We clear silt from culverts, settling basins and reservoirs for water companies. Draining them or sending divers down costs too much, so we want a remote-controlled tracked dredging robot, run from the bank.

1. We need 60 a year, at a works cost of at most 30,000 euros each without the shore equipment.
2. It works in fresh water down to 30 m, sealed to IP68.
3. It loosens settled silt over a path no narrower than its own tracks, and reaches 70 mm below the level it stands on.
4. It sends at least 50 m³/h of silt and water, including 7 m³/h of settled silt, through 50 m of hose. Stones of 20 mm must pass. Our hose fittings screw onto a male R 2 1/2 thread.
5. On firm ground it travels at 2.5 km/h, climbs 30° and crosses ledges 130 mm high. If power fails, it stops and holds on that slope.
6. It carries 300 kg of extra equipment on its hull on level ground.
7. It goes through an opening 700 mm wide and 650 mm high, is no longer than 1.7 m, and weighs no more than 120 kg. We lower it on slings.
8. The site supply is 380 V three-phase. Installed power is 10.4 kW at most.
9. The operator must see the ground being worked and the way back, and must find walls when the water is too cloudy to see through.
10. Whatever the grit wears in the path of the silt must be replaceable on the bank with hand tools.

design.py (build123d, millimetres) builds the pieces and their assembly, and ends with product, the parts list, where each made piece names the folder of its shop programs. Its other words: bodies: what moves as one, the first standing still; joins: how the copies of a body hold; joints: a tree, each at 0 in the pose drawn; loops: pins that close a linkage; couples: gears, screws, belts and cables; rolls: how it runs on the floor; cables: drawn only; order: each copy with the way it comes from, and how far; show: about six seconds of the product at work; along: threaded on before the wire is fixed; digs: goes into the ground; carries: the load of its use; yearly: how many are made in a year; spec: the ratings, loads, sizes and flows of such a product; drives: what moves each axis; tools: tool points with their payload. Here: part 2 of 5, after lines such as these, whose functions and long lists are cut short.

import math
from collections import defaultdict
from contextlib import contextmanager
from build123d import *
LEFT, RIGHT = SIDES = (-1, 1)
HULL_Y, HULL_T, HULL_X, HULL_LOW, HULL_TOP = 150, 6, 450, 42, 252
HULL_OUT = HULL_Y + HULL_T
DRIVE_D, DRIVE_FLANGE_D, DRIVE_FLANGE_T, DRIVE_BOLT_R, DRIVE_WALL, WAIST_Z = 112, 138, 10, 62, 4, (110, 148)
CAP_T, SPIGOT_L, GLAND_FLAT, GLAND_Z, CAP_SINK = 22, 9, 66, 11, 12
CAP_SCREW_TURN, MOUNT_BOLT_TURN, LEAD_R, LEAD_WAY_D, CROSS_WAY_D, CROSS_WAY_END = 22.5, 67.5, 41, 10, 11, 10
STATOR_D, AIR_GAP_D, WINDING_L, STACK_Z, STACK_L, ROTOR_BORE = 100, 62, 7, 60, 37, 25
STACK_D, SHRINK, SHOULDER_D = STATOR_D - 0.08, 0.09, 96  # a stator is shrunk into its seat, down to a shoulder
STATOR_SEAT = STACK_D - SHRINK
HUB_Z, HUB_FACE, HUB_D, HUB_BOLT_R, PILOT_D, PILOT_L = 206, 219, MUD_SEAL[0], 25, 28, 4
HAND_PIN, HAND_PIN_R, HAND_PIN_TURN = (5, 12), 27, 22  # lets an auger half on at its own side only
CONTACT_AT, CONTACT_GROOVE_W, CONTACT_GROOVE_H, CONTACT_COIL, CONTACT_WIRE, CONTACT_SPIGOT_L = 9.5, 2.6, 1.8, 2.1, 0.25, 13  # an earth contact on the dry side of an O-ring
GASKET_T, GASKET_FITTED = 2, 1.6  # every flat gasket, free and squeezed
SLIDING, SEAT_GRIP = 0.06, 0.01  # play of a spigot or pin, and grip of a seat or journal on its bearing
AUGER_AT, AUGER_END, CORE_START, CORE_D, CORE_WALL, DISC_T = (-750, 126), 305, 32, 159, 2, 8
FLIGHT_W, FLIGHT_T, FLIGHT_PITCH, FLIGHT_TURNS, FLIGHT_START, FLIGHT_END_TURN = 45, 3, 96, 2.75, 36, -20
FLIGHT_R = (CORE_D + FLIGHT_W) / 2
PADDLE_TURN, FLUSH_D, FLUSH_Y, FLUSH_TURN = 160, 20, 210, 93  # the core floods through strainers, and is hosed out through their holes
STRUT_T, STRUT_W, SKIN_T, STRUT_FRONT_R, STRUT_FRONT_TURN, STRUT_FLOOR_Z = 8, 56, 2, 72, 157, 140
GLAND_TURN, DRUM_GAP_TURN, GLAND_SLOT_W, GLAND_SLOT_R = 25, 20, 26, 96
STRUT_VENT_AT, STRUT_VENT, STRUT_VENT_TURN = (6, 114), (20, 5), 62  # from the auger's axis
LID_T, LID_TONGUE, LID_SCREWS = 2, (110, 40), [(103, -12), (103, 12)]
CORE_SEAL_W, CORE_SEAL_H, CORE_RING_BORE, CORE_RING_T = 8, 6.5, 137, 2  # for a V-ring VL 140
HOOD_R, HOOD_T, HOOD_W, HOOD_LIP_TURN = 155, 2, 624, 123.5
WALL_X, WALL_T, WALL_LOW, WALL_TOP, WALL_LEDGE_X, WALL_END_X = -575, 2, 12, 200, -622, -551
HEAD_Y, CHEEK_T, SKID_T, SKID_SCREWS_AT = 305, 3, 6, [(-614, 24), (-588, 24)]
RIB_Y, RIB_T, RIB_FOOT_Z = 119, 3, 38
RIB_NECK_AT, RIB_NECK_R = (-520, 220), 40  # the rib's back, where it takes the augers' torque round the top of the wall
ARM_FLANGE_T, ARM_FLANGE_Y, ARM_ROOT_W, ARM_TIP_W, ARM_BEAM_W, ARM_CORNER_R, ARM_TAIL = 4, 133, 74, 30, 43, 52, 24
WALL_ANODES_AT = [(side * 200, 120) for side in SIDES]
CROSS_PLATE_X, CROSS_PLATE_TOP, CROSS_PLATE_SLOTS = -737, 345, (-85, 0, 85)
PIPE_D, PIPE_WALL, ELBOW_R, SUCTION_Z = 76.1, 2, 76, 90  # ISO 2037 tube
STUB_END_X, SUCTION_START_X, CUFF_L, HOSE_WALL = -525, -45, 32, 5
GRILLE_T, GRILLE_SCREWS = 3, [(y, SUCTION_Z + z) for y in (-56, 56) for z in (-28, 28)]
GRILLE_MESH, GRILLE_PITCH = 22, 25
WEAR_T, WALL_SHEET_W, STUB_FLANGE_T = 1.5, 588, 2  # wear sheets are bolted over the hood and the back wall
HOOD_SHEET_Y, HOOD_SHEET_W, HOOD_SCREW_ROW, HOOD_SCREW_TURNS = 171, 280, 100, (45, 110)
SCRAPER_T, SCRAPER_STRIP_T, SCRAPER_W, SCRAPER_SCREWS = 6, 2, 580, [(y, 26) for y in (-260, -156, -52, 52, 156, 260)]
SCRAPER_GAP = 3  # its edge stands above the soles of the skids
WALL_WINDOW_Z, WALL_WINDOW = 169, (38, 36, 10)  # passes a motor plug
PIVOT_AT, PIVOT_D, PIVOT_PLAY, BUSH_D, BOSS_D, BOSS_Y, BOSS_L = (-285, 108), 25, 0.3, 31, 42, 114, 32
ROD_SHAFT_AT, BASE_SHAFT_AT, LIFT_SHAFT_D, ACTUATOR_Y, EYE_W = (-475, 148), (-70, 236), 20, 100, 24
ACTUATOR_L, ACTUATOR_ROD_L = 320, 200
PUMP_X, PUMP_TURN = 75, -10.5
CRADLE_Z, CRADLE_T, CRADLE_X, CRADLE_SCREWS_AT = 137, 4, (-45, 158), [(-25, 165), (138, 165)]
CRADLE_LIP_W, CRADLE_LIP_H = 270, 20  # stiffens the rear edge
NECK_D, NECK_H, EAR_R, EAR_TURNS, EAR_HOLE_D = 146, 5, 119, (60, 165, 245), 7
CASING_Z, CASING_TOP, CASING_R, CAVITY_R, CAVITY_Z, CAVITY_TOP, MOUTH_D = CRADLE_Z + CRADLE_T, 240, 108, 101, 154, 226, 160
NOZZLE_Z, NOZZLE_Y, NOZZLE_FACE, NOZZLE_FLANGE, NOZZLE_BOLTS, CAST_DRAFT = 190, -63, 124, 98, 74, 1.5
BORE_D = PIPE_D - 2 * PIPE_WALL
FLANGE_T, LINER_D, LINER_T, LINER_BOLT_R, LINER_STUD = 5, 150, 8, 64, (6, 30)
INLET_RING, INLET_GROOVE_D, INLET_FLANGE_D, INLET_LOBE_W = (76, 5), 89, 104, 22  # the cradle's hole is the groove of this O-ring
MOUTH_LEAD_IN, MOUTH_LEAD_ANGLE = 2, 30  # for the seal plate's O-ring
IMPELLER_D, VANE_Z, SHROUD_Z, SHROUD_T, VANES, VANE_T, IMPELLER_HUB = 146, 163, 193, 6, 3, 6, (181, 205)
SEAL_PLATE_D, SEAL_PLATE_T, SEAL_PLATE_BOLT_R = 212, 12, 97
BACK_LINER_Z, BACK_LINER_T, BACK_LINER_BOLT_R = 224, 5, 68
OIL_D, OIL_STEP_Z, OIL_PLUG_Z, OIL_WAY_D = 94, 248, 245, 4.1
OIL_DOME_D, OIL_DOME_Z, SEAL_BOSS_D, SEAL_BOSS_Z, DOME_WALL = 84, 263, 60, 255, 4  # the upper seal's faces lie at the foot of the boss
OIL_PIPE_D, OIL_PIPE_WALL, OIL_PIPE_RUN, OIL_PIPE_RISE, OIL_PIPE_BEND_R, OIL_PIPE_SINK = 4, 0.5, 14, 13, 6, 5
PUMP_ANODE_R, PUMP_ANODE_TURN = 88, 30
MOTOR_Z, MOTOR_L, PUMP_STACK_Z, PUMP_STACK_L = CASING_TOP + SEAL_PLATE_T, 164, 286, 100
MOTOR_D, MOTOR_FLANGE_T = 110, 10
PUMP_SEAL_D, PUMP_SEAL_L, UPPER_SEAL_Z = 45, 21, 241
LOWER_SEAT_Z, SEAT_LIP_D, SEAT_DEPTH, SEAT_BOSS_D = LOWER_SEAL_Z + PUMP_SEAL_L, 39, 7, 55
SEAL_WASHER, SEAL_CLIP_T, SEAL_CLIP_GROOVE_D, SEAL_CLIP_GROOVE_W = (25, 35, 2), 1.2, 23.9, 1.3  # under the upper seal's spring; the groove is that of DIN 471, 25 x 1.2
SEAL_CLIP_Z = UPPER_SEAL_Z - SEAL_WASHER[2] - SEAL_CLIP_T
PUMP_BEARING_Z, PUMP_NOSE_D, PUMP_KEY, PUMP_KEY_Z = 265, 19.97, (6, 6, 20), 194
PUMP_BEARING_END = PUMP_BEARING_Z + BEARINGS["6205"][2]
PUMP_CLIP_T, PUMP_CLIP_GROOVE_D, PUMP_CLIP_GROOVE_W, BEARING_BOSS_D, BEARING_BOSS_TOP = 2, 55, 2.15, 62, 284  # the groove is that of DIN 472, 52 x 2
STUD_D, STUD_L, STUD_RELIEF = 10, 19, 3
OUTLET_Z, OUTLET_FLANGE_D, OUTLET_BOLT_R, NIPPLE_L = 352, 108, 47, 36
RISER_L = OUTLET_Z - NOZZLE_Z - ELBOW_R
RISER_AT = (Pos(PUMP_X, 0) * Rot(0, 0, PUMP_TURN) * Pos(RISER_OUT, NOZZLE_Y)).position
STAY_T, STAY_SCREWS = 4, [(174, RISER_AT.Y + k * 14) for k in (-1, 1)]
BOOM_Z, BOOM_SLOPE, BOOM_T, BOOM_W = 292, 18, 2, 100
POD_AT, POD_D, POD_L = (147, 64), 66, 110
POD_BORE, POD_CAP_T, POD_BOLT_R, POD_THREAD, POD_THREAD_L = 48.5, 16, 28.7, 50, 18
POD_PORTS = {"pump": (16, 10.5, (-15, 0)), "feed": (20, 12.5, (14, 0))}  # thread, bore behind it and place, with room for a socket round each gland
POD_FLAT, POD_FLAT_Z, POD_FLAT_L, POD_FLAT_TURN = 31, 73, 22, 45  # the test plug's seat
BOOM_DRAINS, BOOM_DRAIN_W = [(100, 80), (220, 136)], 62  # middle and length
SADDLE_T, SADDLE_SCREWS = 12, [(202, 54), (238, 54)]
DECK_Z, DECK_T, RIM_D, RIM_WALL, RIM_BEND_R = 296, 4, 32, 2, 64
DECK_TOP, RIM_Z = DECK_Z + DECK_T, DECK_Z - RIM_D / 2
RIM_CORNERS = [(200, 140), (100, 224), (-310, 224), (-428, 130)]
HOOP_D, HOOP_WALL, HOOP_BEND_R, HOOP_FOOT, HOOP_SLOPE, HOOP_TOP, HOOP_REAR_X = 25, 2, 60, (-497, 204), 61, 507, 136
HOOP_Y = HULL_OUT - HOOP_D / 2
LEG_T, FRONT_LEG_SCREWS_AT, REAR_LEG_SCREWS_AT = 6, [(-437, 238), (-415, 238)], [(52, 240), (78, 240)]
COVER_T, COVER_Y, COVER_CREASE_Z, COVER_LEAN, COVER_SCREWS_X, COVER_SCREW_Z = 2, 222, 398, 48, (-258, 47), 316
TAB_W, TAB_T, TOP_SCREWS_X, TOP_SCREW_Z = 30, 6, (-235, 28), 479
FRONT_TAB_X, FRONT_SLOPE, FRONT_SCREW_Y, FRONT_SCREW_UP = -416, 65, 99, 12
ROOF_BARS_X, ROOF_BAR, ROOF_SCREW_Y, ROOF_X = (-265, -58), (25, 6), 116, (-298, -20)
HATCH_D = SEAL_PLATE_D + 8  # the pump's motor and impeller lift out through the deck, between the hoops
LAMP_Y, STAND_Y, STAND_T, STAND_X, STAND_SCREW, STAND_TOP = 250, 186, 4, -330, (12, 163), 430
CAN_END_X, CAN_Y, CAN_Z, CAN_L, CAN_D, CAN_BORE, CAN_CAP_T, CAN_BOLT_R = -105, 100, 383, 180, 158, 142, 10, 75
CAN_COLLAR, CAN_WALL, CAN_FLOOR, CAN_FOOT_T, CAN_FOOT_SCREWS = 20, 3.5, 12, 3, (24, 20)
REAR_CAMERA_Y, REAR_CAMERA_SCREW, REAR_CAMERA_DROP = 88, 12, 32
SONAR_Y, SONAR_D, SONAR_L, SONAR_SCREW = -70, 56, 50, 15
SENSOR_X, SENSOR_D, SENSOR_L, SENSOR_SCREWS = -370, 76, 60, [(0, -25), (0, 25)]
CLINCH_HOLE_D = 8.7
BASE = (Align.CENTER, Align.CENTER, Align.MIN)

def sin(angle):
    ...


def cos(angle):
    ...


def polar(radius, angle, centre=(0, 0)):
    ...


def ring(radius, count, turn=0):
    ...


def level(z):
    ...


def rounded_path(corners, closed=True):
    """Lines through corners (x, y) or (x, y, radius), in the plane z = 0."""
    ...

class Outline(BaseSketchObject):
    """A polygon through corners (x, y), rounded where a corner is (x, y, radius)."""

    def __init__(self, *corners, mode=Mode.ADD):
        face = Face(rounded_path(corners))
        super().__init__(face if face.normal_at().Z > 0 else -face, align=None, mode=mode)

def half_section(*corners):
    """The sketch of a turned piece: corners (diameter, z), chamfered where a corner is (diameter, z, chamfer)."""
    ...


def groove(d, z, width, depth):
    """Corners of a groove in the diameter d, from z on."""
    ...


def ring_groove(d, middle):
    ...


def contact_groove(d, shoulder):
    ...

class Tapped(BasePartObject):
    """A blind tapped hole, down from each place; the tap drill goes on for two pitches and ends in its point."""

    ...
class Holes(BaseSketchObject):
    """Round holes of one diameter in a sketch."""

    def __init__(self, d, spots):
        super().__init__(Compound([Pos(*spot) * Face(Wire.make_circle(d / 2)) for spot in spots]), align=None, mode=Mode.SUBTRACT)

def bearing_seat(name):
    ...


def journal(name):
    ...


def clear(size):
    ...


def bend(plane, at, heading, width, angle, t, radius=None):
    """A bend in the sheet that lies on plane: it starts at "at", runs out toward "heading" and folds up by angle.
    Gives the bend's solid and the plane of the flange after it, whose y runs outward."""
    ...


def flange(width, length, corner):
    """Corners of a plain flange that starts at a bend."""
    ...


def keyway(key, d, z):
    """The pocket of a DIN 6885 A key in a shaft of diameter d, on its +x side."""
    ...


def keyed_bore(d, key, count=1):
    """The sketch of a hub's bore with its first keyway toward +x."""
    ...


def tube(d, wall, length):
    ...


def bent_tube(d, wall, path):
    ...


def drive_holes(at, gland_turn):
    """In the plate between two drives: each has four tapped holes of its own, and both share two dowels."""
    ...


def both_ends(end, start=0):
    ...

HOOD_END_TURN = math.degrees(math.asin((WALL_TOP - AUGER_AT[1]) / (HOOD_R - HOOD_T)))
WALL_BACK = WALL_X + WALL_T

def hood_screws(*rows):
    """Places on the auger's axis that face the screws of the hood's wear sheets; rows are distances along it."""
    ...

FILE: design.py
def make_hood():
    with BuildPart() as hood:
        with BuildSketch(Plane.XZ.rotated((0, 0, HOOD_END_TURN))):
            with Locations((HOOD_R - HOOD_T / 2, 0)):
                Rectangle(HOOD_T, HOOD_W)
        revolve(axis=Axis.Z, revolution_arc=HOOD_LIP_TURN - HOOD_END_TURN)
        with hood_screws(*[side * HOOD_SHEET_Y + k * HOOD_SCREW_ROW for side in SIDES for k in SIDES]):
            Cylinder(clear(6) / 2, HOOD_R + 1, align=BASE, mode=Mode.SUBTRACT)
    return hood.part


def make_hood_sheet():
    """Takes the wear in one half of the hood, and slides out sideways."""
    with BuildPart() as sheet:
        with BuildSketch(Plane.XZ.rotated((0, 0, HOOD_END_TURN + 1.5))):
            with Locations((HOOD_INSIDE - SLIDING - WEAR_T / 2, 0)):
                Rectangle(WEAR_T, HOOD_SHEET_W)
        revolve(axis=Axis.Z, revolution_arc=HOOD_LIP_TURN - HOOD_END_TURN - 3)
        with hood_screws(-HOOD_SCREW_ROW, HOOD_SCREW_ROW):
            Cylinder(clear(6) / 2, HOOD_R + 1, align=BASE, mode=Mode.SUBTRACT)
    return sheet.part


def make_back_wall():
    """Drawn flat on its front face, with x across the robot and y up. The ledge folds forward, the ends back."""
    half, top, end_top = HEAD_Y, WALL_TOP - 2 * WALL_T, WALL_TOP - 4 * WALL_T
    with BuildPart() as wall:
        with BuildSketch():
            Outline((-half, WALL_LOW), (half, WALL_LOW), (half, end_top), (half - 3, end_top), (half - 3, top), (3 - half, top), (3 - half, end_top), (-half, end_top))
            Holes(PIPE_D + 0.4, [(0, SUCTION_Z)])
            Holes(clear(6), GRILLE_SCREWS + SCRAPER_SCREWS + WALL_ANODES_AT)
            with Locations((0, WALL_WINDOW_Z)):
                RectangleRounded(*WALL_WINDOW, mode=Mode.SUBTRACT)
        extrude(amount=WALL_T)
        fold, ledge = bend(Plane.XY, (0, top), 90, 2 * half - 6, -90, WALL_T)
        add(fold)
        with BuildSketch(ledge):
            Outline(*flange(2 * half - 6, WALL_X - WALL_T - WALL_LEDGE_X, 2))
        extrude(amount=WALL_T)
        for side in SIDES:
            fold, end = bend(Plane.XY, (side * half, (WALL_LOW + end_top) / 2), 90 - side * 90, end_top - WALL_LOW, 90, WALL_T)
            add(fold)
            with BuildSketch(end):
                Outline(*flange(end_top - WALL_LOW, WALL_END_X - WALL_BACK - WALL_T, 3))
            extrude(amount=WALL_T)
    return wall.part


def make_wall_sheet():
    """Takes the wear on the back wall and under its ledge, and is drawn like the wall. Its notch clears the strut."""
    half, notch, top = WALL_SHEET_W / 2, STRUT_W / 2 + 3, WALL_TOP - WALL_T - 2 * WEAR_T - 0.2
    with BuildPart() as sheet:
        with BuildSketch():
            Outline((-half, WALL_LOW), (half, WALL_LOW), (half, top), (notch, top), (notch, STRUT_FLOOR_Z - 3), (-notch, STRUT_FLOOR_Z - 3), (-notch, top), (-half, top))
            Holes(PIPE_D + 0.4, [(0, SUCTION_Z)])
            Holes(clear(6), GRILLE_SCREWS + SCRAPER_SCREWS + WALL_ANODES_AT)
        extrude(amount=WEAR_T)
        for side in SIDES:
            fold, lip = bend(Plane.XY, (side * (half + notch) / 2, top), 90, half - notch, -90, WEAR_T)
            add(fold)
            with BuildSketch(lip):
                Outline(*flange(half - notch, WALL_X - 2 * WEAR_T - WALL_LEDGE_X - 1, 2))
            extrude(amount=WEAR_T)
    return sheet.part


def make_head_cheek():
    with BuildPart() as cheek:
        with BuildSketch():
            Outline((WALL_X, WALL_LOW), (WALL_X, WALL_TOP), (-616, WALL_TOP), (-616, 78, 190), (-643, WALL_LOW, 2))
            Holes(clear(6), SKID_SCREWS_AT)
        extrude(amount=CHEEK_T)
    return cheek.part


def make_skid():
    with BuildPart() as skid:
        with BuildSketch():
            Outline((-640, 16, 3), (-632, 0, 8), (-556, 0, 4), (-556, WALL_LOW - 1, 2), (WALL_X - 3, WALL_LOW - 1, 2), (WALL_X - 3, 36, 4), (-628, 36, 4))
            Holes(6, SKID_SCREWS_AT)
        extrude(amount=SKID_T)
    return skid.part


# The underside of the arms runs from the back wall to touch the pivot bosses from below.
ARM_RUN = math.sqrt(math.dist(PIVOT_AT, (WALL_BACK, RIB_FOOT_Z)) ** 2 - (BOSS_D / 2) ** 2)
ARM_SLOPE = math.degrees(math.atan2(PIVOT_AT[1] - RIB_FOOT_Z, PIVOT_AT[0] - WALL_BACK) - math.atan2(BOSS_D / 2, ARM_RUN))


def make_head_rib():
    """Stiffens the hood, and runs on as the lift arm."""
    (px, pz), (rx, rz) = PIVOT_AT, ROD_SHAFT_AT
    heel = polar(ARM_RUN + ARM_TAIL + 4, ARM_SLOPE, (WALL_BACK, RIB_FOOT_Z))
    with BuildPart() as rib:
        with BuildSketch():
            Outline((-814, 252), (-733, 349, 60), (-712, 372, 14), (-691, 338, 14), (-650, 326, 120), (-606, 298, 80), (*RIB_NECK_AT, RIB_NECK_R), (rx - 38, rz + 11, 22), (rx + 8, rz + 18, 40),
                    (heel[0], pz + 28, 27), (*heel, 4), (WALL_BACK, RIB_FOOT_Z), (WALL_BACK, WALL_TOP, 2 * WALL_T), (-640, WALL_TOP))
            Holes(2 * HOOD_R, [AUGER_AT])
            Holes(BOSS_D + 0.2, [PIVOT_AT])
            with Locations(Location((px, pz, 0), (0, 0, ARM_SLOPE))):  # here the arm flange lies against the boss
                Rectangle(22, BOSS_D, align=(Align.CENTER, Align.MAX), mode=Mode.SUBTRACT)
            Holes(clear(10), [ROD_SHAFT_AT])
            Holes(7, [(-627, 285)])
            SlotArc(Edge.make_three_point_arc((-679, 317), (-652, 309), (-628, 296)), 7, mode=Mode.SUBTRACT)
            SlotCenterPoint((-679, 296), (-687, 301), 8, mode=Mode.SUBTRACT)
            Outline((-561, 50, 8), (-458, 68, 12), (-561, 140, 18), mode=Mode.SUBTRACT)
            Outline((-444, 75, 10), (px - 56, 92, 11), (px - 56, 125, 11), (-444, 141, 10), (-464, 110, 10), mode=Mode.SUBTRACT)  # lets a driver reach the idler's bolt
        extrude(amount=RIB_T)
    return rib.part


def make_arm_flange():
    """One U under both lift arms, welded to them, to the back wall and to the bosses: it takes side loads in its own plane."""
    end = ARM_RUN + ARM_TAIL
    half = [(0, ARM_FLANGE_Y), (end, ARM_FLANGE_Y, 3), (end, ARM_FLANGE_Y - ARM_TIP_W, 6), (ARM_BEAM_W, ARM_FLANGE_Y - ARM_ROOT_W, ARM_CORNER_R)]
    with BuildPart() as plate:
        with BuildSketch():
            Outline(*half, *[(x, -y, *r) for x, y, *r in half[::-1]])
        extrude(amount=ARM_FLANGE_T)
    return plate.part


CROSS_PLATE_LOW = AUGER_AT[1] + math.sqrt(HOOD_R**2 - (CROSS_PLATE_X - AUGER_AT[0]) ** 2)


def make_cross_plate():
    with BuildPart() as plate:
        with BuildSketch():
            Outline((-RIB_Y, CROSS_PLATE_LOW), (RIB_Y, CROSS_PLATE_LOW), (RIB_Y, CROSS_PLATE_TOP), (-RIB_Y, CROSS_PLATE_TOP))
            with Locations(*[(y, CROSS_PLATE_TOP - 14) for y in CROSS_PLATE_SLOTS]):
                SlotOverall(40, 10, mode=Mode.SUBTRACT)
        extrude(amount=CHEEK_T)
    return plate.part


# The strut is a closed box that hangs in the middle of the hood: a ring plate for the two drives, a drum round it, two skins, a front and a floor.
# Glands and cables lie inside it, and a lid on each side shuts it off from the auger's core. Its pieces are drawn about the auger's axis.
BOX_W, HOOD_INSIDE = STRUT_W - 2 * SKIN_T, HOOD_R - HOOD_T
FRONT_RUN = math.sqrt((CORE_D / 2) ** 2 - (STRUT_FRONT_R - SKIN_T) ** 2), math.sqrt(HOOD_INSIDE**2 - STRUT_FRONT_R**2)
FLOOR_RUN = math.sqrt((CORE_D / 2) ** 2 - (STRUT_FLOOR_Z - AUGER_AT[1]) ** 2), WALL_X - AUGER_AT[0]


def make_auger_strut():
    with BuildPart() as strut:
        with BuildSketch():
            Circle(CORE_D / 2 - SKIN_T - 0.1)
            Holes(104, [(0, 0)])
            drive_holes((0, 0), GLAND_TURN)
        extrude(amount=STRUT_T)
    return strut.part


def make_strut_drum():
    with BuildPart() as drum:
        with BuildSketch(Plane.XZ.rotated((0, 0, GLAND_TURN + DRUM_GAP_TURN / 2))):
            with Locations(((CORE_D - SKIN_T) / 2, 0)):
                Rectangle(SKIN_T, STRUT_W)
        revolve(axis=Axis.Z, revolution_arc=360 - DRUM_GAP_TURN)
    return drum.part


def make_strut_skin():
    wall, floor, ledge, lip = FLOOR_RUN[1], STRUT_FLOOR_Z - AUGER_AT[1], WALL_TOP - WALL_T - AUGER_AT[1], WALL_LEDGE_X - 1 - AUGER_AT[0]
    front = [polar(run, STRUT_FRONT_TURN - 90, polar(STRUT_FRONT_R, STRUT_FRONT_TURN)) for run in (HOOD_R, 0)]
    with BuildPart() as skin:
        with BuildSketch():
            Circle(HOOD_INSIDE)
            Outline(*front, (0, floor), (lip, floor), (lip, 2 * HOOD_R), mode=Mode.INTERSECT)
            Outline((lip, floor), (wall, floor), (wall, ledge - WALL_T), (wall - WALL_T, ledge), (lip, ledge))
            Holes(CORE_D, [(0, 0)])
            with Locations(Rot(0, 0, GLAND_TURN)):
                RectangleRounded(2 * GLAND_SLOT_R, GLAND_SLOT_W, 3, mode=Mode.SUBTRACT)
                Holes(4, LID_SCREWS)
            with Locations(STRUT_VENT_AT):
                SlotOverall(*STRUT_VENT, rotation=STRUT_VENT_TURN, mode=Mode.SUBTRACT)
        extrude(amount=SKIN_T)
    return skin.part


def make_drum_lid():
    """Fits round a drive's flange, and backs the core's seal; its tongue covers the slot that the gland came in by."""
    length, width = LID_TONGUE
    with BuildPart() as lid:
        with BuildSketch():
            Circle(CORE_D / 2)
            Outline((0, -width / 2), (length, -width / 2, 6), (length, width / 2, 6), (0, width / 2))
            Holes(DRIVE_FLANGE_D + 0.4, [(0, 0)])
            Holes(clear(4), LID_SCREWS)
        extrude(amount=LID_T)
    return lid.part


def strut_strip(start, end):
    with BuildPart() as strip:
        Box(end - start, BOX_W, SKIN_T, align=(Align.MIN, Align.CENTER, Align.MIN))
    return strip.part


def make_strut_front():
    return strut_strip(*FRONT_RUN)


def make_strut_floor():
    return strut_strip(*FLOOR_RUN)


def make_suction_stub():
    return tube(PIPE_D, PIPE_WALL, STUB_END_X - WALL_X + WEAR_T + STUB_FLANGE_T)


def make_stub_flange():
    """Lies under the grille and shares its screws, so that the stub comes out forward."""
    with BuildPart() as piece:
        with BuildSketch():
            with Locations((0, SUCTION_Z)):
                RectangleRounded(134, 92, 8)
            Holes(PIPE_D + 0.3, [(0, SUCTION_Z)])
            Holes(clear(6), GRILLE_SCREWS)
        extrude(amount=STUB_FLANGE_T)
    return piece.part


def make_grille():
    """Its bars cross, so that what passes it is smaller both ways than the impeller's passages."""
    with BuildPart() as grille:
        with BuildSketch():
            with Locations((0, SUCTION_Z)):
                RectangleRounded(134, 92, 8)
                with GridLocations(GRILLE_PITCH, GRILLE_PITCH, 3, 3):
                    RectangleRounded(GRILLE_MESH, GRILLE_MESH, 3, mode=Mode.SUBTRACT)
            Holes(clear(6), GRILLE_SCREWS)
        extrude(amount=GRILLE_T)
    return grille.part


def scraper_bar(low, t):
    with BuildPart() as bar:
        with BuildSketch():
            Outline(*[(k * SCRAPER_W / 2, z, 2) for k, z in ((-1, low), (1, low), (1, 38), (-1, 38))])
            Holes(clear(6), SCRAPER_SCREWS)
        extrude(amount=t)
    return bar.part


def make_scraper():
    """It pushes the silt and carries no weight: a lowered head slides on its steel skids alone."""
    return scraper_bar(SCRAPER_GAP, SCRAPER_T)


def make_scraper_strip():
    return scraper_bar(14, SCRAPER_STRIP_T)


def make_pivot_boss(stock=0):
    """Both are bored in line once the head is welded; until then stock stands in the bore."""
    bore, lead_in = BUSH_D - 2 * stock, 0.5 + stock
    with BuildPart() as boss:
        revolve(half_section((bore, 0, lead_in), (BOSS_D, 0, 1), (BOSS_D, BOSS_L, 1), (bore, BOSS_L, lead_in)), Axis.Z)
    return boss.part


def make_pivot_bush():
    top = HULL_Y - BOSS_Y - 0.2
    with BuildPart() as bush:
        revolve(half_section((PIVOT_D, 0, 0.5), (BUSH_D + 0.08, 0, 0.8), (BUSH_D + 0.08, BOSS_L), (BOSS_D - 2, BOSS_L), (BOSS_D - 2, top, 0.5), (PIVOT_D, top, 0.5)), Axis.Z)
    return bush.part


def make_pivot_pin():
    """Its play allows for the bush's closing in its boss, and for its swelling in water."""
    shoulder, d = HULL_Y - BOSS_Y, PIVOT_D - PIVOT_PLAY
    with BuildPart() as pin:
        revolve(half_section((0, -4.5), (PIVOT_D + 9, -4.5, 1), (PIVOT_D + 9, -0.5), (d, -0.5), (d, shoulder, 0.3), (15.96, shoulder), (15.96, shoulder + HULL_T - 0.5, 0.5), (0, shoulder + HULL_T - 0.5)), Axis.Z)
        with Locations((0, 0, shoulder + HULL_T - 0.5)):
            Tapped(10, 20)
    return pin.part


EYE_IN, EYE_OUT = ACTUATOR_Y - EYE_W / 2 - 0.2, ACTUATOR_Y + EYE_W / 2 + 0.2


def lift_shaft(half):
    """Spans two plates; an actuator's eye turns at each end, between a shoulder and a sleeve."""
    d, a, b = LIFT_SHAFT_D - SLIDING, half - EYE_IN, half + EYE_IN
    with BuildPart() as shaft:
        revolve(half_section((0, 0), (d, 0, 0.5), (d, a), (22, a), (22, b), (d, b), (d, 2 * half, 0.5), (0, 2 * half)), Axis.Z)
        with both_ends(2 * half):
            Tapped(10, 20)
    return shaft.part


def make_short_sleeve():
    return tube(28, 4, RIB_Y - EYE_OUT)


def make_long_sleeve():
    return tube(28, 4, HULL_Y - EYE_OUT)


def make_rod_shaft():
    return lift_shaft(RIB_Y)


def make_base_shaft():
    return lift_shaft(HULL_Y)


def make_actuator_body():
    """Bought: along x from its eye, with motor, gearing, screw and limit switches in line."""
    with BuildPart() as body:
        revolve(half_section((0, 22), (54, 22, 4), (54, 170, 4), (38, 178), (38, ACTUATOR_L, 2), (24.2, ACTUATOR_L), (24.2, 150), (0, 150)).rotate(Axis.Y, 90), Axis.X)
        with BuildSketch():
            Outline((-18, -18, 17), (24, -18), (24, 18), (-18, 18, 17))
            Holes(LIFT_SHAFT_D, [(0, 0)])
        extrude(amount=EYE_W / 2, both=True)
    return body.part


def make_actuator_rod():
    with BuildPart() as rod:
        Cylinder(17, EYE_W)
        with BuildSketch(Plane.YZ.offset(-13)):
            Circle(11.9)
        extrude(amount=13 - ACTUATOR_ROD_L)
        Hole(LIFT_SHAFT_D / 2)
    return rod.part


def make_auger_core():
    with BuildPart() as core:
        add(tube(CORE_D, CORE_WALL, AUGER_END - CORE_START))
        with BuildSketch(Plane.YZ), Locations((0, FLUSH_Y - CORE_START)):
            Circle(FLUSH_D / 2)
        extrude(amount=CORE_D, both=True, mode=Mode.SUBTRACT)
    return core.part


def make_core_ring():
    """Welded into the core's inner end; the lip of the core's seal runs on it."""
    with BuildPart() as piece:
        with BuildSketch():
            Circle(CORE_D / 2 - CORE_WALL - 0.1)
            Holes(CORE_RING_BORE, [(0, 0)])
        extrude(amount=CORE_RING_T)
    return piece.part


def make_core_seal():
    """Bought: its bore is drawn 3 under the drive's flange that it is stretched over, and its lip 0.3 into the ring that it presses."""
    d, outer, tip = DRIVE_FLANGE_D - 3, DRIVE_FLANGE_D + 2 * CORE_SEAL_H, CORE_SEAL_W + 0.3
    with BuildPart() as seal:
        revolve(half_section((d, 0), (outer - 4, 0), (outer, 3.5), (d + 6, 4.5), (outer, tip - 1), (outer - 1, tip), (d + 3, 5.5), (d, 5.5)), Axis.Z)
    return seal.part


def make_strainer():
    """Bought: a rubber plug with a gauze in it, which is drawn solid"""
    with BuildPart() as plug:
        revolve(half_section((0, 0), (FLUSH_D - 6, 0), (FLUSH_D - 6, -5), (FLUSH_D + 0.1, -5, 1), (FLUSH_D + 0.1, 0), (FLUSH_D + 4, 0), (FLUSH_D + 4, 1.5, 1), (FLUSH_D - 6, 1.5), (FLUSH_D - 6, 0.5), (0, 0.5)), Axis.Z)
    return plug.part


def make_hub_disc():
    """Welded in one way up on the left and the other on the right, so that its pin hole suits one side only."""
    with BuildPart() as disc:
        with BuildSketch():
            Circle(CORE_D / 2 - CORE_WALL - 0.1)
            Holes(PILOT_D + 0.2, [(0, 0)])
            Holes(clear(8), ring(HUB_BOLT_R, 6))
            Holes(HAND_PIN[0] + 0.5, [polar(HAND_PIN_R, HAND_PIN_TURN)])
        extrude(amount=DISC_T)
    return disc.part


def flight(lefthand):
    """Flat bar wound on edge; it starts on +x at z = 0."""
    with BuildPart() as piece:
        with BuildLine():
            helix = Helix(FLIGHT_PITCH, FLIGHT_PITCH * FLIGHT_TURNS, FLIGHT_R, lefthand=lefthand)
        with BuildSketch(Plane(helix @ 0, x_dir=(1, 0, 0), z_dir=helix % 0)):
            Rectangle(FLIGHT_W, FLIGHT_T)
        sweep(is_frenet=True)
    return piece.part


def make_left_flight():
    return flight(False)


def make_right_flight():
    return flight(True)


def make_paddle():
    """Stands between the last two turns and throws the silt at the suction port."""
    with BuildPart() as paddle:
        with BuildSketch():
            RectangleRounded(FLIGHT_W - 1, FLIGHT_PITCH - FLIGHT_T - 0.8, 1.5, align=(Align.MIN, Align.CENTER))
        extrude(amount=FLIGHT_T)
    return paddle.part


# ======== Pump and pipes. The pump's pieces stand at their heights above the floor.

EARS = [polar(EAR_R, turn) for turn in EAR_TURNS]
INLET_SCREWS, LINER_STUDS = ring(LINER_BOLT_R, 4, 45), ring(LINER_BOLT_R, 3)
NOZZLE_SCREWS = [(u * NOZZLE_BOLTS / 2, v * NOZZLE_BOLTS / 2) for u in (-1, 1) for v in (-1, 1)]
NOZZLE = Plane((NOZZLE_FACE, NOZZLE_Y, NOZZLE_Z), x_dir=(0, 1, 0), z_dir=(1, 0, 0))


def make_pump_cradle():
    length, middle, half = CRADLE_X[1] - CRADLE_X[0], sum(CRADLE_X) / 2, HULL_Y - 2 * CRADLE_T
    with BuildPart() as cradle:
        with BuildSketch():
            with Locations((middle, 0)):
                Rectangle(length, 2 * half)
            with Locations((PUMP_X, 0)):
                Holes(INLET_GROOVE_D, [(0, 0)])
                Holes(clear(8), INLET_SCREWS)
                Holes(clear(LINER_STUD[0]), LINER_STUDS)
        extrude(amount=CRADLE_T)
        for side in SIDES:
            fold, wall = bend(Plane.XY, (middle, side * half), side * 90, length, 90, CRADLE_T)
            add(fold)
            with BuildSketch(wall):
                Outline(*flange(length, 33, 6))
                Holes(clear(8), [(side * (x - middle), z - CRADLE_Z - 2 * CRADLE_T) for x, z in CRADLE_SCREWS_AT])
            extrude(amount=CRADLE_T)
        fold, lip = bend(Plane.XY, (CRADLE_X[1], 0), 0, CRADLE_LIP_W, -90, CRADLE_T)
        add(fold)
        with BuildSketch(lip):
            Outline(*flange(CRADLE_LIP_W, CRADLE_LIP_H, 6))
        extrude(amount=CRADLE_T)
    return cradle.part


def casing_outside(stock=0):
    """Parted on the nozzle's axis; stock stands on the three machined faces."""
    low, floor, top, lean = CASING_Z - stock, CASING_Z + NECK_H, CASING_TOP + stock, sin(CAST_DRAFT)
    with BuildPart() as outside:
        with BuildSketch(Plane.XZ):
            Outline((0, low), (NECK_D / 2 - lean * (floor - low), low), (NECK_D / 2, floor, 2), (CASING_R - lean * (NOZZLE_Z - floor), floor, 3), (CASING_R, NOZZLE_Z), (CASING_R - lean * (top - NOZZLE_Z), top), (0, top))
        revolve(axis=Axis.Z)
        with BuildSketch(level(NOZZLE_Z)):  # ears for the sling and for the mill's table
            for turn in EAR_TURNS:
                SlotCenterPoint(polar(EAR_R - 10, turn), polar(EAR_R, turn), 20)
        extrude(amount=4, taper=CAST_DRAFT, both=True)
        fillet(outside.edges(Select.NEW), 2)
        with BuildSketch(NOZZLE.offset(-4)):
            Circle(BORE_D / 2 + 6)
        extrude(amount=4 - NOZZLE_FACE)
        fillet(outside.edges(Select.NEW), 2)
        with BuildSketch(level(NOZZLE_Z)):
            with Locations((NOZZLE_FACE - 14, NOZZLE_Y)):
                Rectangle(17.5, NOZZLE_FLANGE, align=(Align.MIN, Align.CENTER))
        extrude(amount=NOZZLE_FLANGE / 2, taper=CAST_DRAFT, both=True)
    return outside.part


def casing_room(reach=0):
    """What the core leaves hollow; reach carries its three mouths on outward."""
    with BuildPart() as room:
        with BuildSketch(Plane.XZ):
            Outline((0, CASING_Z - reach), (BORE_D / 2, CASING_Z - reach), (BORE_D / 2, CAVITY_Z - 2), (CAVITY_R, CAVITY_Z - 2, 12), (CAVITY_R, CAVITY_TOP, 18),
                    (MOUTH_D / 2 - 3, CAVITY_TOP), (MOUTH_D / 2 - 3, CASING_TOP + reach), (0, CASING_TOP + reach))
        revolve(axis=Axis.Z)
        with BuildSketch(NOZZLE.offset(reach)):
            Circle(BORE_D / 2 - 1)
        extrude(amount=-NOZZLE_FACE - reach)
    return room.part

def make_pump_casing():
    with BuildPart() as casing:
        add(casing_outside())
        add(casing_room(5), mode=Mode.SUBTRACT)
        split(bisect_by=NOZZLE, keep=Keep.BOTTOM)
        with Locations((0, 0, CAVITY_TOP - 4)):
            Cylinder(MOUTH_D / 2, 30, align=BASE, mode=Mode.SUBTRACT)
        with Locations((0, 0, CASING_TOP - MOUTH_LEAD_IN)):
            Cone(MOUTH_D / 2, MOUTH_D / 2 + MOUTH_LEAD_IN * sin(MOUTH_LEAD_ANGLE) / cos(MOUTH_LEAD_ANGLE), MOUTH_LEAD_IN, align=BASE, mode=Mode.SUBTRACT)
        with Locations((0, 0, CAVITY_Z - 2)):  # seat of the liner's gasket
            Cylinder(LINER_D / 2 + 2, 2 - GASKET_FITTED, align=BASE)
            Cylinder(BORE_D / 2, 2, align=BASE, mode=Mode.SUBTRACT)
        for d, places in ((8, INLET_SCREWS), (clear(LINER_STUD[0]), LINER_STUDS)):
            with Locations(Location((0, 0, CASING_Z), (0, 0, -PUMP_TURN))), Locations(*places):
                Cylinder(d / 2, CAVITY_Z - CASING_Z, align=BASE, mode=Mode.SUBTRACT)
        with Locations(*[(*spot, NOZZLE_Z) for spot in EARS]):
            Cylinder(EAR_HOLE_D / 2, 10, mode=Mode.SUBTRACT)
        with Locations((0, 0, CASING_TOP)), PolarLocations(SEAL_PLATE_BOLT_R, 6):
            Tapped(6, 12)
        with BuildSketch(NOZZLE):
            with Locations(*NOZZLE_SCREWS):
                Circle(8 / 2)
        extrude(amount=-15, mode=Mode.SUBTRACT)
    return casing.part


def liner_ring(t, stud_holes=0):
    with BuildPart() as piece:
        with BuildSketch():
            Circle(LINER_D / 2)
            Holes(BORE_D, [(0, 0)])
            if stud_holes:
                Holes(stud_holes, LINER_STUDS)
        extrude(amount=t)
    return piece.part


def make_suction_liner():
    """Its wear face is unbroken. Three studs on its back hold it, and nothing else hangs on it: with their nuts off, it lifts out through the casing's mouth."""
    return liner_ring(LINER_T)


def make_liner_gasket():
    """Seals the studs' holes, and covers the ends of the inlet's screws."""
    return liner_ring(GASKET_T, 9)


def make_suction_flange():
    """Its four screws are tapped into the casing, and clamp the cradle between the two."""
    with BuildPart() as piece:
        with BuildSketch():
            Circle(INLET_FLANGE_D / 2)
            for spot in INLET_SCREWS + LINER_STUDS:
                SlotCenterPoint((spot[0] / 2, spot[1] / 2), spot, INLET_LOBE_W)
            Holes(PIPE_D + 0.3, [(0, 0)])
            Holes(clear(8), INLET_SCREWS)
            Holes(clear(LINER_STUD[0]), LINER_STUDS)
        extrude(amount=FLANGE_T)
    return piece.part


SUCTION_L, SUCTION_RISE = PUMP_X - SUCTION_START_X, CASING_Z - 0.5 - SUCTION_Z  # the pipe runs on through flange and cradle


def mitred_pipe(length):
    """Its axis runs from the mitre at z = 0 to the square end."""
    with BuildPart() as pipe:
        with Locations((0, 0, -PIPE_D)):
            add(tube(PIPE_D, PIPE_WALL, length + PIPE_D))
        split(bisect_by=Plane((0, 0, 0), z_dir=(-1, 0, 1)))
    return pipe.part


def make_suction_pipe():
    return mitred_pipe(SUCTION_L)


def make_suction_riser():
    return mitred_pipe(SUCTION_RISE)


def impeller_casting():
    """Semi-open, with backward-swept vanes; it turns anticlockwise seen from above."""
    vane = Edge.make_three_point_arc(polar(36, 0), polar(53, -48), polar(IMPELLER_D / 2 - 5, -88))
    with BuildPart() as impeller:
        revolve(half_section((0, IMPELLER_HUB[0]), (36, IMPELLER_HUB[0]), (40, SHROUD_Z, 4), (IMPELLER_D, SHROUD_Z), (IMPELLER_D, SHROUD_Z + SHROUD_T),
                             (33, SHROUD_Z + SHROUD_T, 0.6), (33, IMPELLER_HUB[1]), (0, IMPELLER_HUB[1])), Axis.Z)
        with BuildSketch(level(VANE_Z)):
            with PolarLocations(0, VANES):
                SlotArc(vane, VANE_T)
        extrude(amount=SHROUD_Z - VANE_Z)
        fillet(impeller.edges(Select.LAST).group_by(Axis.Z)[-1], 1.5)
    return impeller.part


def make_impeller():
    with BuildPart() as impeller:
        add(impeller_casting())
        extrude(keyed_bore(20, PUMP_KEY), amount=IMPELLER_HUB[1], mode=Mode.SUBTRACT)
    return impeller.part


def make_impeller_washer():
    with BuildPart() as washer:
        revolve(half_section((clear(STUD_D), 0), (32, 0, 1.5), (32, 4), (clear(STUD_D), 4)), Axis.Z)
    return washer.part


SEAL_PLATE_Z = BACK_LINER_Z + BACK_LINER_T
BACK_LINER_SCREWS, FOOT_SCREWS = ring(BACK_LINER_BOLT_R, 4, MOUNT_BOLT_TURN), ring(DRIVE_BOLT_R, 4, CAP_SCREW_TURN)
PUMP_ANODE_AT = polar(PUMP_ANODE_R, PUMP_ANODE_TURN)
OIL_PORTS = [Location((0, side * SEAL_PLATE_D / 2, OIL_PLUG_Z), (-side * 90, 0, 0)) for side in SIDES]


def make_back_liner():
    """The wear wall behind the impeller. It is the floor of the oil chamber, and takes the lower seal's seat from below, against a lip."""
    low, top, spigot = LOWER_SEAT_Z - SEAT_DEPTH, SEAL_PLATE_Z + SPIGOT_L, STATOR_D - SLIDING
    with BuildPart() as liner:
        revolve(half_section((PUMP_SEAL_D, low, 1), (SEAT_BOSS_D, low, 1), (SEAT_BOSS_D, BACK_LINER_Z), (MOUTH_D - 0.4, BACK_LINER_Z, 1), (MOUTH_D - 0.4, SEAL_PLATE_Z), (spigot, SEAL_PLATE_Z), *ring_groove(spigot, SEAL_PLATE_Z + 4),
                             (spigot, top, 1), (90, top), (90, SEAL_PLATE_Z), (SEAT_LIP_D, SEAL_PLATE_Z, 0.5), (SEAT_LIP_D, LOWER_SEAT_Z), (PUMP_SEAL_D, LOWER_SEAT_Z)), Axis.Z)
        with Locations((0, 0, SEAL_PLATE_Z)), Locations(*BACK_LINER_SCREWS):
            Hole(clear(6) / 2, BACK_LINER_T)
    return liner.part


def make_seal_plate():
    """Shuts the casing behind the back liner, holds the oil chamber, the upper seal and the lower bearing, and centres the motor tube.
    The chamber rises round the seal's boss, so that the oil covers the seal's faces and has a cushion of air above it.
    A circlip over the bearing holds the shaft down against the water's pressure."""
    low, spigot, upper, top, seat = SEAL_PLATE_Z, MOUTH_D - SLIDING, STATOR_D - SLIDING, BEARING_BOSS_TOP, bearing_seat("6205")
    lip, step_z, spigot_top = UPPER_SEAL_Z + PUMP_SEAL_L, SEAL_PLATE_Z + SPIGOT_L + 1, MOTOR_Z + CONTACT_SPIGOT_L
    roof_d, roof_z = OIL_DOME_D + 2 * DOME_WALL, OIL_DOME_Z + DOME_WALL
    clip_groove = groove(seat, PUMP_BEARING_END, PUMP_CLIP_GROOVE_W, (seat - PUMP_CLIP_GROOVE_D) / 2)
    with BuildPart() as plate:
        revolve(half_section((STATOR_D, low, 1), (spigot, low, 1), *ring_groove(spigot, low + 5.5), (spigot, CASING_TOP), (SEAL_PLATE_D, CASING_TOP, 0.5), (SEAL_PLATE_D, MOTOR_Z, 1), (upper, MOTOR_Z),
                             *ring_groove(upper, MOTOR_Z + 4), *contact_groove(upper, MOTOR_Z), (upper, spigot_top, 1), (roof_d, spigot_top), (roof_d, roof_z, 1), (BEARING_BOSS_D, roof_z), (BEARING_BOSS_D, top, 1),
                             (seat, top, 0.5), *clip_groove[::-1], (seat, PUMP_BEARING_Z), (PUMP_SEAL_D, PUMP_BEARING_Z), (PUMP_SEAL_D, lip + 2), (SEAT_LIP_D, lip + 2), (SEAT_LIP_D, lip), (PUMP_SEAL_D, lip), (PUMP_SEAL_D, SEAL_BOSS_Z, 0.5),
                             (SEAL_BOSS_D, SEAL_BOSS_Z), (SEAL_BOSS_D, OIL_DOME_Z), (OIL_DOME_D, OIL_DOME_Z), (OIL_DOME_D, OIL_STEP_Z), (OIL_D, OIL_STEP_Z), (OIL_D, step_z), (STATOR_D, step_z)), Axis.Z)
        with Locations((0, 0, MOTOR_Z)):
            with PolarLocations(SEAL_PLATE_BOLT_R, 6):
                Hole(clear(6) / 2, SEAL_PLATE_T)
            with Locations(PUMP_ANODE_AT):
                Hole(6 / 2, SEAL_PLATE_T)
            with Locations(*FOOT_SCREWS):
                Tapped(6, 14)
        with Locations(*[Location((x, y, low), (180, 0, 0)) for x, y in BACK_LINER_SCREWS]):
            Tapped(6, 13)
        with Locations(*OIL_PORTS):
            Tapped(6, 9)
            Hole(OIL_WAY_D / 2, (SEAL_PLATE_D - OIL_D) / 2 + 1)
    return plate.part


OIL_PIPE_PATH = [(0, 0), (OIL_PIPE_RUN, 0, OIL_PIPE_BEND_R), (OIL_PIPE_RUN, OIL_PIPE_RISE)]


def make_oil_pipe():
    """One in each port. One points down to the floor: oil goes in by it, and any water is drawn off first. The other points up, and overflows at the right level."""
    return bent_tube(OIL_PIPE_D, OIL_PIPE_WALL, rounded_path(OIL_PIPE_PATH, closed=False))


def make_motor_tube():
    """The stator drops into the hot tube from above and stands on the shoulder. Its seat is masked from the anodising, so that it earths the tube."""
    foot, head, spigot_end = PUMP_STACK_Z - MOTOR_Z, PUMP_STACK_Z + PUMP_STACK_L - MOTOR_Z, CONTACT_SPIGOT_L + 1
    with BuildPart() as piece:
        waist = groove(DRIVE_FLANGE_D, MOTOR_FLANGE_T, MOTOR_L - 2 * MOTOR_FLANGE_T, (DRIVE_FLANGE_D - MOTOR_D) / 2)
        revolve(half_section((STATOR_D, 0, 1), (DRIVE_FLANGE_D, 0, 0.5), *waist, (DRIVE_FLANGE_D, MOTOR_L, 0.5), (STATOR_D, MOTOR_L, 1), (STATOR_D, head + 2),
                             (STATOR_SEAT, head), (STATOR_SEAT, foot), (SHOULDER_D, foot), (SHOULDER_D, spigot_end), (STATOR_D, spigot_end)), Axis.Z)
        with Locations(*FOOT_SCREWS):  # the upper ones let the driver through
            Hole(clear(6) / 2)
        with Locations((0, 0, MOTOR_L)), PolarLocations(DRIVE_BOLT_R, 4, -CAP_SCREW_TURN):
            Hole(6 / 2, MOTOR_FLANGE_T)
    return piece.part


STUD_Z = IMPELLER_HUB[0] + 1


def make_pump_shaft():
    low, collar, seat = STUD_Z, PUMP_BEARING_END, ROTOR_BORE - SLIDING
    upper, lower_d, upper_d = MOTOR_Z + MOTOR_L - SPIGOT_L, journal("6205"), journal("6002")
    tail = (0, low - STUD_L), (STUD_D, low - STUD_L, 1.2), *groove(STUD_D, low - STUD_RELIEF, STUD_RELIEF, 1.1)[:3]
    clip = groove(lower_d, SEAL_CLIP_Z, SEAL_CLIP_GROOVE_W, (lower_d - SEAL_CLIP_GROOVE_D) / 2)
    with BuildPart() as shaft:
        revolve(half_section(*tail, (PUMP_NOSE_D, low, 0.5), (PUMP_NOSE_D, IMPELLER_HUB[1]), (lower_d, IMPELLER_HUB[1], 0.8), *clip, (lower_d, collar), (31, collar), (31, PUMP_STACK_Z), (seat, PUMP_STACK_Z),
                             (seat, PUMP_STACK_Z + PUMP_STACK_L + 2, 0.8), (19, PUMP_STACK_Z + PUMP_STACK_L + 2), (19, upper), (upper_d, upper), (upper_d, upper + 11, 0.5), (2.9, upper + 11), (0, upper + 8.5)), Axis.Z)
        add(keyway(PUMP_KEY, PUMP_NOSE_D, PUMP_KEY_Z), mode=Mode.SUBTRACT)
    return shaft.part


def nozzle_plate(t):
    with BuildPart() as piece:
        with BuildSketch():
            RectangleRounded(NOZZLE_FLANGE - 2, NOZZLE_FLANGE - 2, 10)
            Holes(BORE_D, [(0, 0)])
            Holes(clear(8), NOZZLE_SCREWS)
        extrude(amount=t)
    return piece.part


def make_discharge_flange():
    return nozzle_plate(FLANGE_T)


def make_discharge_gasket():
    return nozzle_plate(GASKET_T)


def make_elbow():
    """Bought: it starts along +z and turns toward +x."""
    with BuildPart() as piece:
        with BuildSketch():
            Circle(PIPE_D / 2)
            Circle(BORE_D / 2, mode=Mode.SUBTRACT)
        revolve(axis=Axis((ELBOW_R, 0, 0), (0, 1, 0)), revolution_arc=90)
    return piece.part


def make_discharge_riser():
    return tube(PIPE_D, PIPE_WALL, RISER_L)


OUTLET_SCREWS = ring(OUTLET_BOLT_R, 6)


def outlet_ring(bore, t):
    with BuildPart() as piece:
        with BuildSketch():
            Circle(OUTLET_FLANGE_D / 2)
            Holes(bore, [(0, 0)])
            Holes(clear(6), OUTLET_SCREWS)
        extrude(amount=t)
    return piece.part


def make_outlet_flange():
    return outlet_ring(PIPE_D + 0.3, FLANGE_T)


def make_outlet_gasket():
    return outlet_ring(BORE_D, GASKET_T)


def make_outlet_nipple():
    """Bought: R 2 1/2 (EN 10226), for the Storz B coupling of the discharge hose."""
    with BuildPart() as nipple:
        revolve(half_section((68.9, 0), (PIPE_D, 0), (PIPE_D, NIPPLE_L - 27), (75.2, NIPPLE_L - 26), (73.6, NIPPLE_L, 1.5), (68.9, NIPPLE_L)), Axis.Z)
    return nipple.part


def make_riser_stay():
    """Ties the riser and both sides of the boom to the deck."""
    x, y, half = RISER_AT.X, RISER_AT.Y, BOOM_W / 2
    with BuildPart() as stay:
        with BuildSketch():
            Outline((164, y - 24, 6), (186, y - 24, 20), (x - 52, y - half, 6), (x - 8, y - half), (x - 8, y + half), (x - 52, y + half, 6), (186, y + 24, 20), (164, y + 24, 6))
            Holes(PIPE_D + 0.2, [(x, y)])
            Holes(clear(6), STAY_SCREWS)
        extrude(amount=STAY_T)
    return stay.part


def channel(inside, low, corners, holes=()):
    """A folded U along x with its underside at z = 0. The corners and holes of its sides are (x, height), with the underside counted as the height low; the first two corners end the bend."""
    (start, _), (end, _) = corners[:2]
    half, middle, foot = inside / 2 - BOOM_T, (start + end) / 2, low + 2 * BOOM_T
    with BuildPart() as piece:
        with BuildSketch():
            with Locations((middle, 0)):
                Rectangle(end - start, 2 * half)
        extrude(amount=BOOM_T)
        for side in SIDES:
            fold, wall = bend(Plane.XY, (middle, side * half), side * 90, end - start, 90, BOOM_T)
            add(fold)
            with BuildSketch(wall):
                Outline(*[(side * (x - middle), high - foot, *radius) for x, high, *radius in corners])
                if holes:
                    Holes(clear(6), [(side * (x - middle), high - foot) for x, high in holes])
            extrude(amount=BOOM_T)
    return piece.part


def make_tether_boom():
    """Welded round the riser; it holds the tether clear of the tracks."""
    with BuildPart() as boom:
        add(channel(BOOM_W, 0, [(-50, 4), (297, 4), (269, 37, 4), (-42, 37, 6)]))
        with BuildSketch():
            with Locations((0.3, 0)):
                SlotOverall(82, PIPE_D + 0.3)
            for run, length in BOOM_DRAINS:
                with Locations((run, 0)):
                    RectangleRounded(length, BOOM_DRAIN_W, 10)
        extrude(amount=BOOM_T, mode=Mode.SUBTRACT)
    return boom.part


GUARD_W = BOOM_W - 2 * BOOM_T


def make_socket_guard():
    """Lies in the boom, carries the pod and shields the tether's plug. The last holes are for lashing the tether."""
    with BuildPart() as guard:
        add(channel(GUARD_W, BOOM_T, [(140, 6), (374, 6), (356, 42, 60), (310, 74, 20), (192, 68, 10), (140, 36, 6)], [*SADDLE_SCREWS, (305, 60)]))
        with BuildSketch():
            run, length = BOOM_DRAINS[-1]
            with Locations((run, 0)):
                RectangleRounded(length, BOOM_DRAIN_W, 10)
        extrude(amount=BOOM_T, mode=Mode.SUBTRACT)
    return guard.part


def make_pod_saddle():
    half, low, screw = GUARD_W / 2, 2 * BOOM_T - POD_AT[1], SADDLE_SCREWS[0][1] - POD_AT[1]
    with BuildPart() as saddle:
        with BuildSketch():
            Outline((-half, low, 3), (half, low, 3), (half, screw + 8, 2), (-half, screw + 8, 2))
            Holes(POD_D + 0.1, [(0, 0)])
            with Locations((0, low)):  # lets the silt through
                SlotOverall(66, 28, mode=Mode.SUBTRACT)
        extrude(amount=SADDLE_T)
        with Locations(*[Location((side * half, screw, SADDLE_T / 2), (0, side * 90, 0)) for side in SIDES]):
            Tapped(6, 10)
    return saddle.part


POD_SCREWS, POD_TEST_PORT = ring(POD_BOLT_R, 4, 45), Location((POD_FLAT, 0, POD_FLAT_Z), (0, 90, 0))


def make_tether_pod():
    """The tether's socket is screwed into one end first. Its tails are then joined to the two cables outside the other end, and the cap shuts them in."""
    thread_end = POD_L - POD_THREAD_L
    with BuildPart() as pod:
        revolve(half_section((POD_BORE, POD_CAP_T, 1), (POD_D, POD_CAP_T, 0.5), (POD_D, POD_L, 1), (POD_THREAD, POD_L), (POD_THREAD, thread_end), (POD_BORE, thread_end)), Axis.Z)
        with Locations(*[Location((x, y, POD_CAP_T), (180, 0, 0)) for x, y in ring(POD_BOLT_R, 4, 45 - POD_FLAT_TURN)]):
            Tapped(4, 11)
        with Locations(POD_TEST_PORT):
            Box(POD_FLAT_L, POD_D, POD_D, align=BASE, mode=Mode.SUBTRACT)
            Hole(12 / 2, POD_FLAT)
    return pod.part


def make_pod_cap():
    spigot, top = POD_BORE - SLIDING, POD_CAP_T + CONTACT_SPIGOT_L
    with BuildPart() as cap:
        revolve(half_section((0, 0), (POD_D, 0, 0.5), (POD_D, POD_CAP_T), (spigot, POD_CAP_T), *ring_groove(spigot, POD_CAP_T + 4.5), *contact_groove(spigot, POD_CAP_T), (spigot, top, 1), (0, top)), Axis.Z)
        with Locations(*POD_SCREWS):
            Hole(clear(4) / 2)
        for size, bore, spot in POD_PORTS.values():
            with Locations(Location((*spot, 0), (180, 0, 0))):
                Tapped(size, 9)
                Hole(bore / 2)
    return cap.part


def make_tether_socket():
    """Bought: its seal is in its shoulder, and its sleeve locks the tether's plug."""
    with BuildPart() as socket:
        add(hexagon(60, 12))
        revolve(half_section((0, -14), (POD_THREAD, -14, 1), (POD_THREAD, 0), (58, 0), (58, 18), (72, 18, 3), (72, 84, 4), (56, 84, 1), (56, 50), (0, 50)), Axis.Z)
    return socket.part


def hose_clip(d):
    """Bought: a band with its bolt lug toward +x."""
    with BuildPart() as clip:
        Cylinder(d / 2 + 1, 18, align=BASE)
        with Locations((d / 2 + 5, 0, 9)):
            Box(12, 26, 16)
            Cylinder(3, 44, rotation=(90, 0, 0))
        Hole(d / 2)
    return clip.part


# ======== Deck and body

HOOP_RUN = cos(HOOP_SLOPE) / sin(HOOP_SLOPE)


def hoop_x(z):
    return HOOP_FOOT[0] + (z - HOOP_FOOT[1]) * HOOP_RUN


RIM_PATH = [(RIM_CORNERS[0][0], 0.3), *[(x, y, RIM_BEND_R) for x, y in RIM_CORNERS], *[(x, -y, RIM_BEND_R) for x, y in RIM_CORNERS[::-1]], (RIM_CORNERS[0][0], -0.3)]
HOOP_PATH = [HOOP_FOOT, (hoop_x(HOOP_TOP), HOOP_TOP, HOOP_BEND_R), (HOOP_REAR_X, HOOP_TOP, HOOP_BEND_R), (HOOP_REAR_X, DECK_TOP)]
STAND_SCREWS = [(STAND_X + k * STAND_SCREW[0], side * STAND_SCREW[1]) for side in SIDES for k in (-1, 1)]
CAN_SCREWS = [(CAN_END_X - CAN_L / 2 + end * (CAN_L / 2 + CAN_CAP_T + CAN_FOOT_SCREWS[1]), CAN_Y + k * CAN_FOOT_SCREWS[0]) for end in (-1, 1) for k in (-1, 1)]
REAR_CAMERA_SCREWS = [(0, REAR_CAMERA_Y + k * REAR_CAMERA_SCREW) for k in (-1, 1)]
SONAR_SCREWS = [(0, SONAR_Y + k * SONAR_SCREW) for k in (-1, 1)]
CABLE_WINDOW_AT, CABLE_WINDOW = (-34, 95), (46, 146, 12)  # it opens into the hatch
DECK_DRAINS = [((-195, 95), (180, 150, 25)), ((-175, -105), (230, 150, 25))]
CLIP_AT, CLIP_EYE = (PUMP_X, 138), (-16, 10)  # its screw, and how far aside and up the cable runs
DECK_NUTS = [*STAND_SCREWS, *CAN_SCREWS, *STAY_SCREWS, CLIP_AT]


def make_deck_rim():
    return bent_tube(RIM_D, RIM_WALL, rounded_path(RIM_PATH, closed=False))


def make_hoop():
    return bent_tube(HOOP_D, HOOP_WALL, rounded_path(HOOP_PATH, closed=False))


def front_tab(y):
    return bend(Plane.XY, (FRONT_TAB_X, y), 180, TAB_W, 180 - FRONT_SLOPE, DECK_T)


def make_deck():
    """Its edge lies on the crown of the rim. Tabs for the covers are folded up from it."""
    rear, rear_side, front_side, front = RIM_CORNERS
    side_y, ear_x = COVER_Y - 2 * DECK_T, hoop_x(DECK_TOP) + 4
    half = [(*rear, RIM_BEND_R), (*rear_side, RIM_BEND_R), (*front_side, RIM_BEND_R), (-396, HULL_OUT, 10), (ear_x, HULL_OUT), (ear_x, front[1] - 2), (front[0], front[1] - 8)]
    tabs, edge = [((x, side * side_y), side * 90) for x in COVER_SCREWS_X for side in SIDES] + [((FRONT_TAB_X, side * FRONT_SCREW_Y), 180) for side in SIDES], TAB_W / 2
    with BuildPart() as deck:
        with BuildSketch():
            Outline(*half, *[(x, -y, *r) for x, y, *r in half[::-1]])
            Holes(HOOP_D + 0.4, [(hoop_x(DECK_TOP) + 2, side * HOOP_Y) for side in SIDES])
            with Locations(*[Location((*at, 0), (0, 0, heading)) for at, heading in tabs]):
                Outline((0, -edge), (0, edge), (-5, edge, 1.9), (-5, edge + 4, 1.9), (30, edge + 4), (30, -edge - 4), (-5, -edge - 4, 1.9), (-5, -edge, 1.9), mode=Mode.SUBTRACT)
            Holes(HATCH_D, [(PUMP_X, 0)])
            for at, size in ((CABLE_WINDOW_AT, CABLE_WINDOW), *DECK_DRAINS):
                with Locations(at):
                    RectangleRounded(*size, mode=Mode.SUBTRACT)
            Holes(clear(6), [(SENSOR_X + x, y) for x, y in SENSOR_SCREWS])
            Holes(CLINCH_HOLE_D, DECK_NUTS)
        extrude(amount=DECK_T)
        for at, heading in tabs:
            fold, tab = front_tab(at[1]) if heading == 180 else bend(Plane.XY, at, heading, TAB_W, 90, DECK_T)
            add(fold)
            up = FRONT_SCREW_UP if heading == 180 else COVER_SCREW_Z - DECK_TOP - DECK_T
            with BuildSketch(tab):
                Outline(*flange(TAB_W, up + 12, 6))
                Holes(CLINCH_HOLE_D, [(0, up)])
            extrude(amount=DECK_T)
    return deck.part


def edge_strip(window, t):
    """Bought by the metre: a rubber U round a window in sheet."""
    with BuildPart() as strip:
        with BuildSketch(level(-1.5)):
            offset(RectangleRounded(*window), 5)
        extrude(amount=t + 3)
        with BuildSketch():
            offset(RectangleRounded(*window), 6)
            RectangleRounded(*window, mode=Mode.SUBTRACT)
        extrude(amount=t, mode=Mode.SUBTRACT)
        with BuildSketch(level(-1.5)):
            RectangleRounded(window[0] - 3, window[1] - 3, window[2] - 1.5)
        extrude(amount=t + 3, mode=Mode.SUBTRACT)
    return strip.part


def make_deck_edge_strip():
    with BuildPart() as strip:
        add(edge_strip(CABLE_WINDOW, DECK_T))
        with Locations((PUMP_X - CABLE_WINDOW_AT[0], -CABLE_WINDOW_AT[1])):
            Hole(HATCH_D / 2 + 2)
    return strip.part


def make_front_leg():
    """Welded along the hoop's foot, and bolted to the hull."""
    top = RIM_Z - RIM_D / 2
    with BuildPart() as leg:
        with BuildSketch():
            Outline((hoop_x(HOOP_FOOT[1] - 2), HOOP_FOOT[1] - 2, 2), (-446, HOOP_FOOT[1] - 2, 10), (-402, 226, 6), (-402, top), (hoop_x(top), top, 2))
            Holes(clear(8), FRONT_LEG_SCREWS_AT)
        extrude(amount=LEG_T)
    return leg.part


def make_rear_leg():
    (front, z), (rear, _) = REAR_LEG_SCREWS_AT
    with BuildPart() as leg:
        with BuildSketch():
            Outline((front - 13, z - 12, 6), (rear + 13, z - 12, 6), (rear + 13, DECK_Z), (front - 13, DECK_Z))
            Holes(clear(8), REAR_LEG_SCREWS_AT)
        extrude(amount=LEG_T)
    return leg.part


def make_cover_tab():
    with BuildPart() as tab:
        with BuildSketch():
            Outline((-TAB_W / 2, HOOP_TOP - HOOP_D / 2), (-TAB_W / 2, TOP_SCREW_Z - 10, 5), (TAB_W / 2, TOP_SCREW_Z - 10, 5), (TAB_W / 2, HOOP_TOP - HOOP_D / 2))
            Holes(6, [(0, TOP_SCREW_Z)])
        extrude(amount=TAB_T)
    return tab.part


ROOF_Y = HOOP_Y - HOOP_D / 2


def make_roof_bar():
    with BuildPart() as bar:
        with BuildSketch():
            Rectangle(ROOF_BAR[0], 2 * ROOF_Y)
            Holes(6, [(0, side * ROOF_SCREW_Y) for side in SIDES])
            Holes(clear(6), SONAR_SCREWS + REAR_CAMERA_SCREWS)
        extrude(amount=ROOF_BAR[1])
    return bar.part


def make_roof():
    width, (front, rear) = 2 * ROOF_Y - 12, ROOF_X
    with BuildPart() as roof:
        with BuildSketch():
            Outline((front, -width / 2), (rear, -width / 2, 8), (rear, width / 2, 8), (front, width / 2))
            Holes(HATCH_D, [(PUMP_X, 0)])
            Holes(clear(6), [(x, side * ROOF_SCREW_Y) for x in ROOF_BARS_X for side in SIDES] + [(ROOF_BARS_X[1], y) for _, y in SONAR_SCREWS + REAR_CAMERA_SCREWS])
        extrude(amount=COVER_T)
        fold, fascia = bend(Plane.XY, (front, 0), 180, width, -HOOP_SLOPE, COVER_T, 8)
        add(fold)
        with BuildSketch(fascia):
            Outline(*flange(width, 36, 4))
        extrude(amount=COVER_T)
    return roof.part
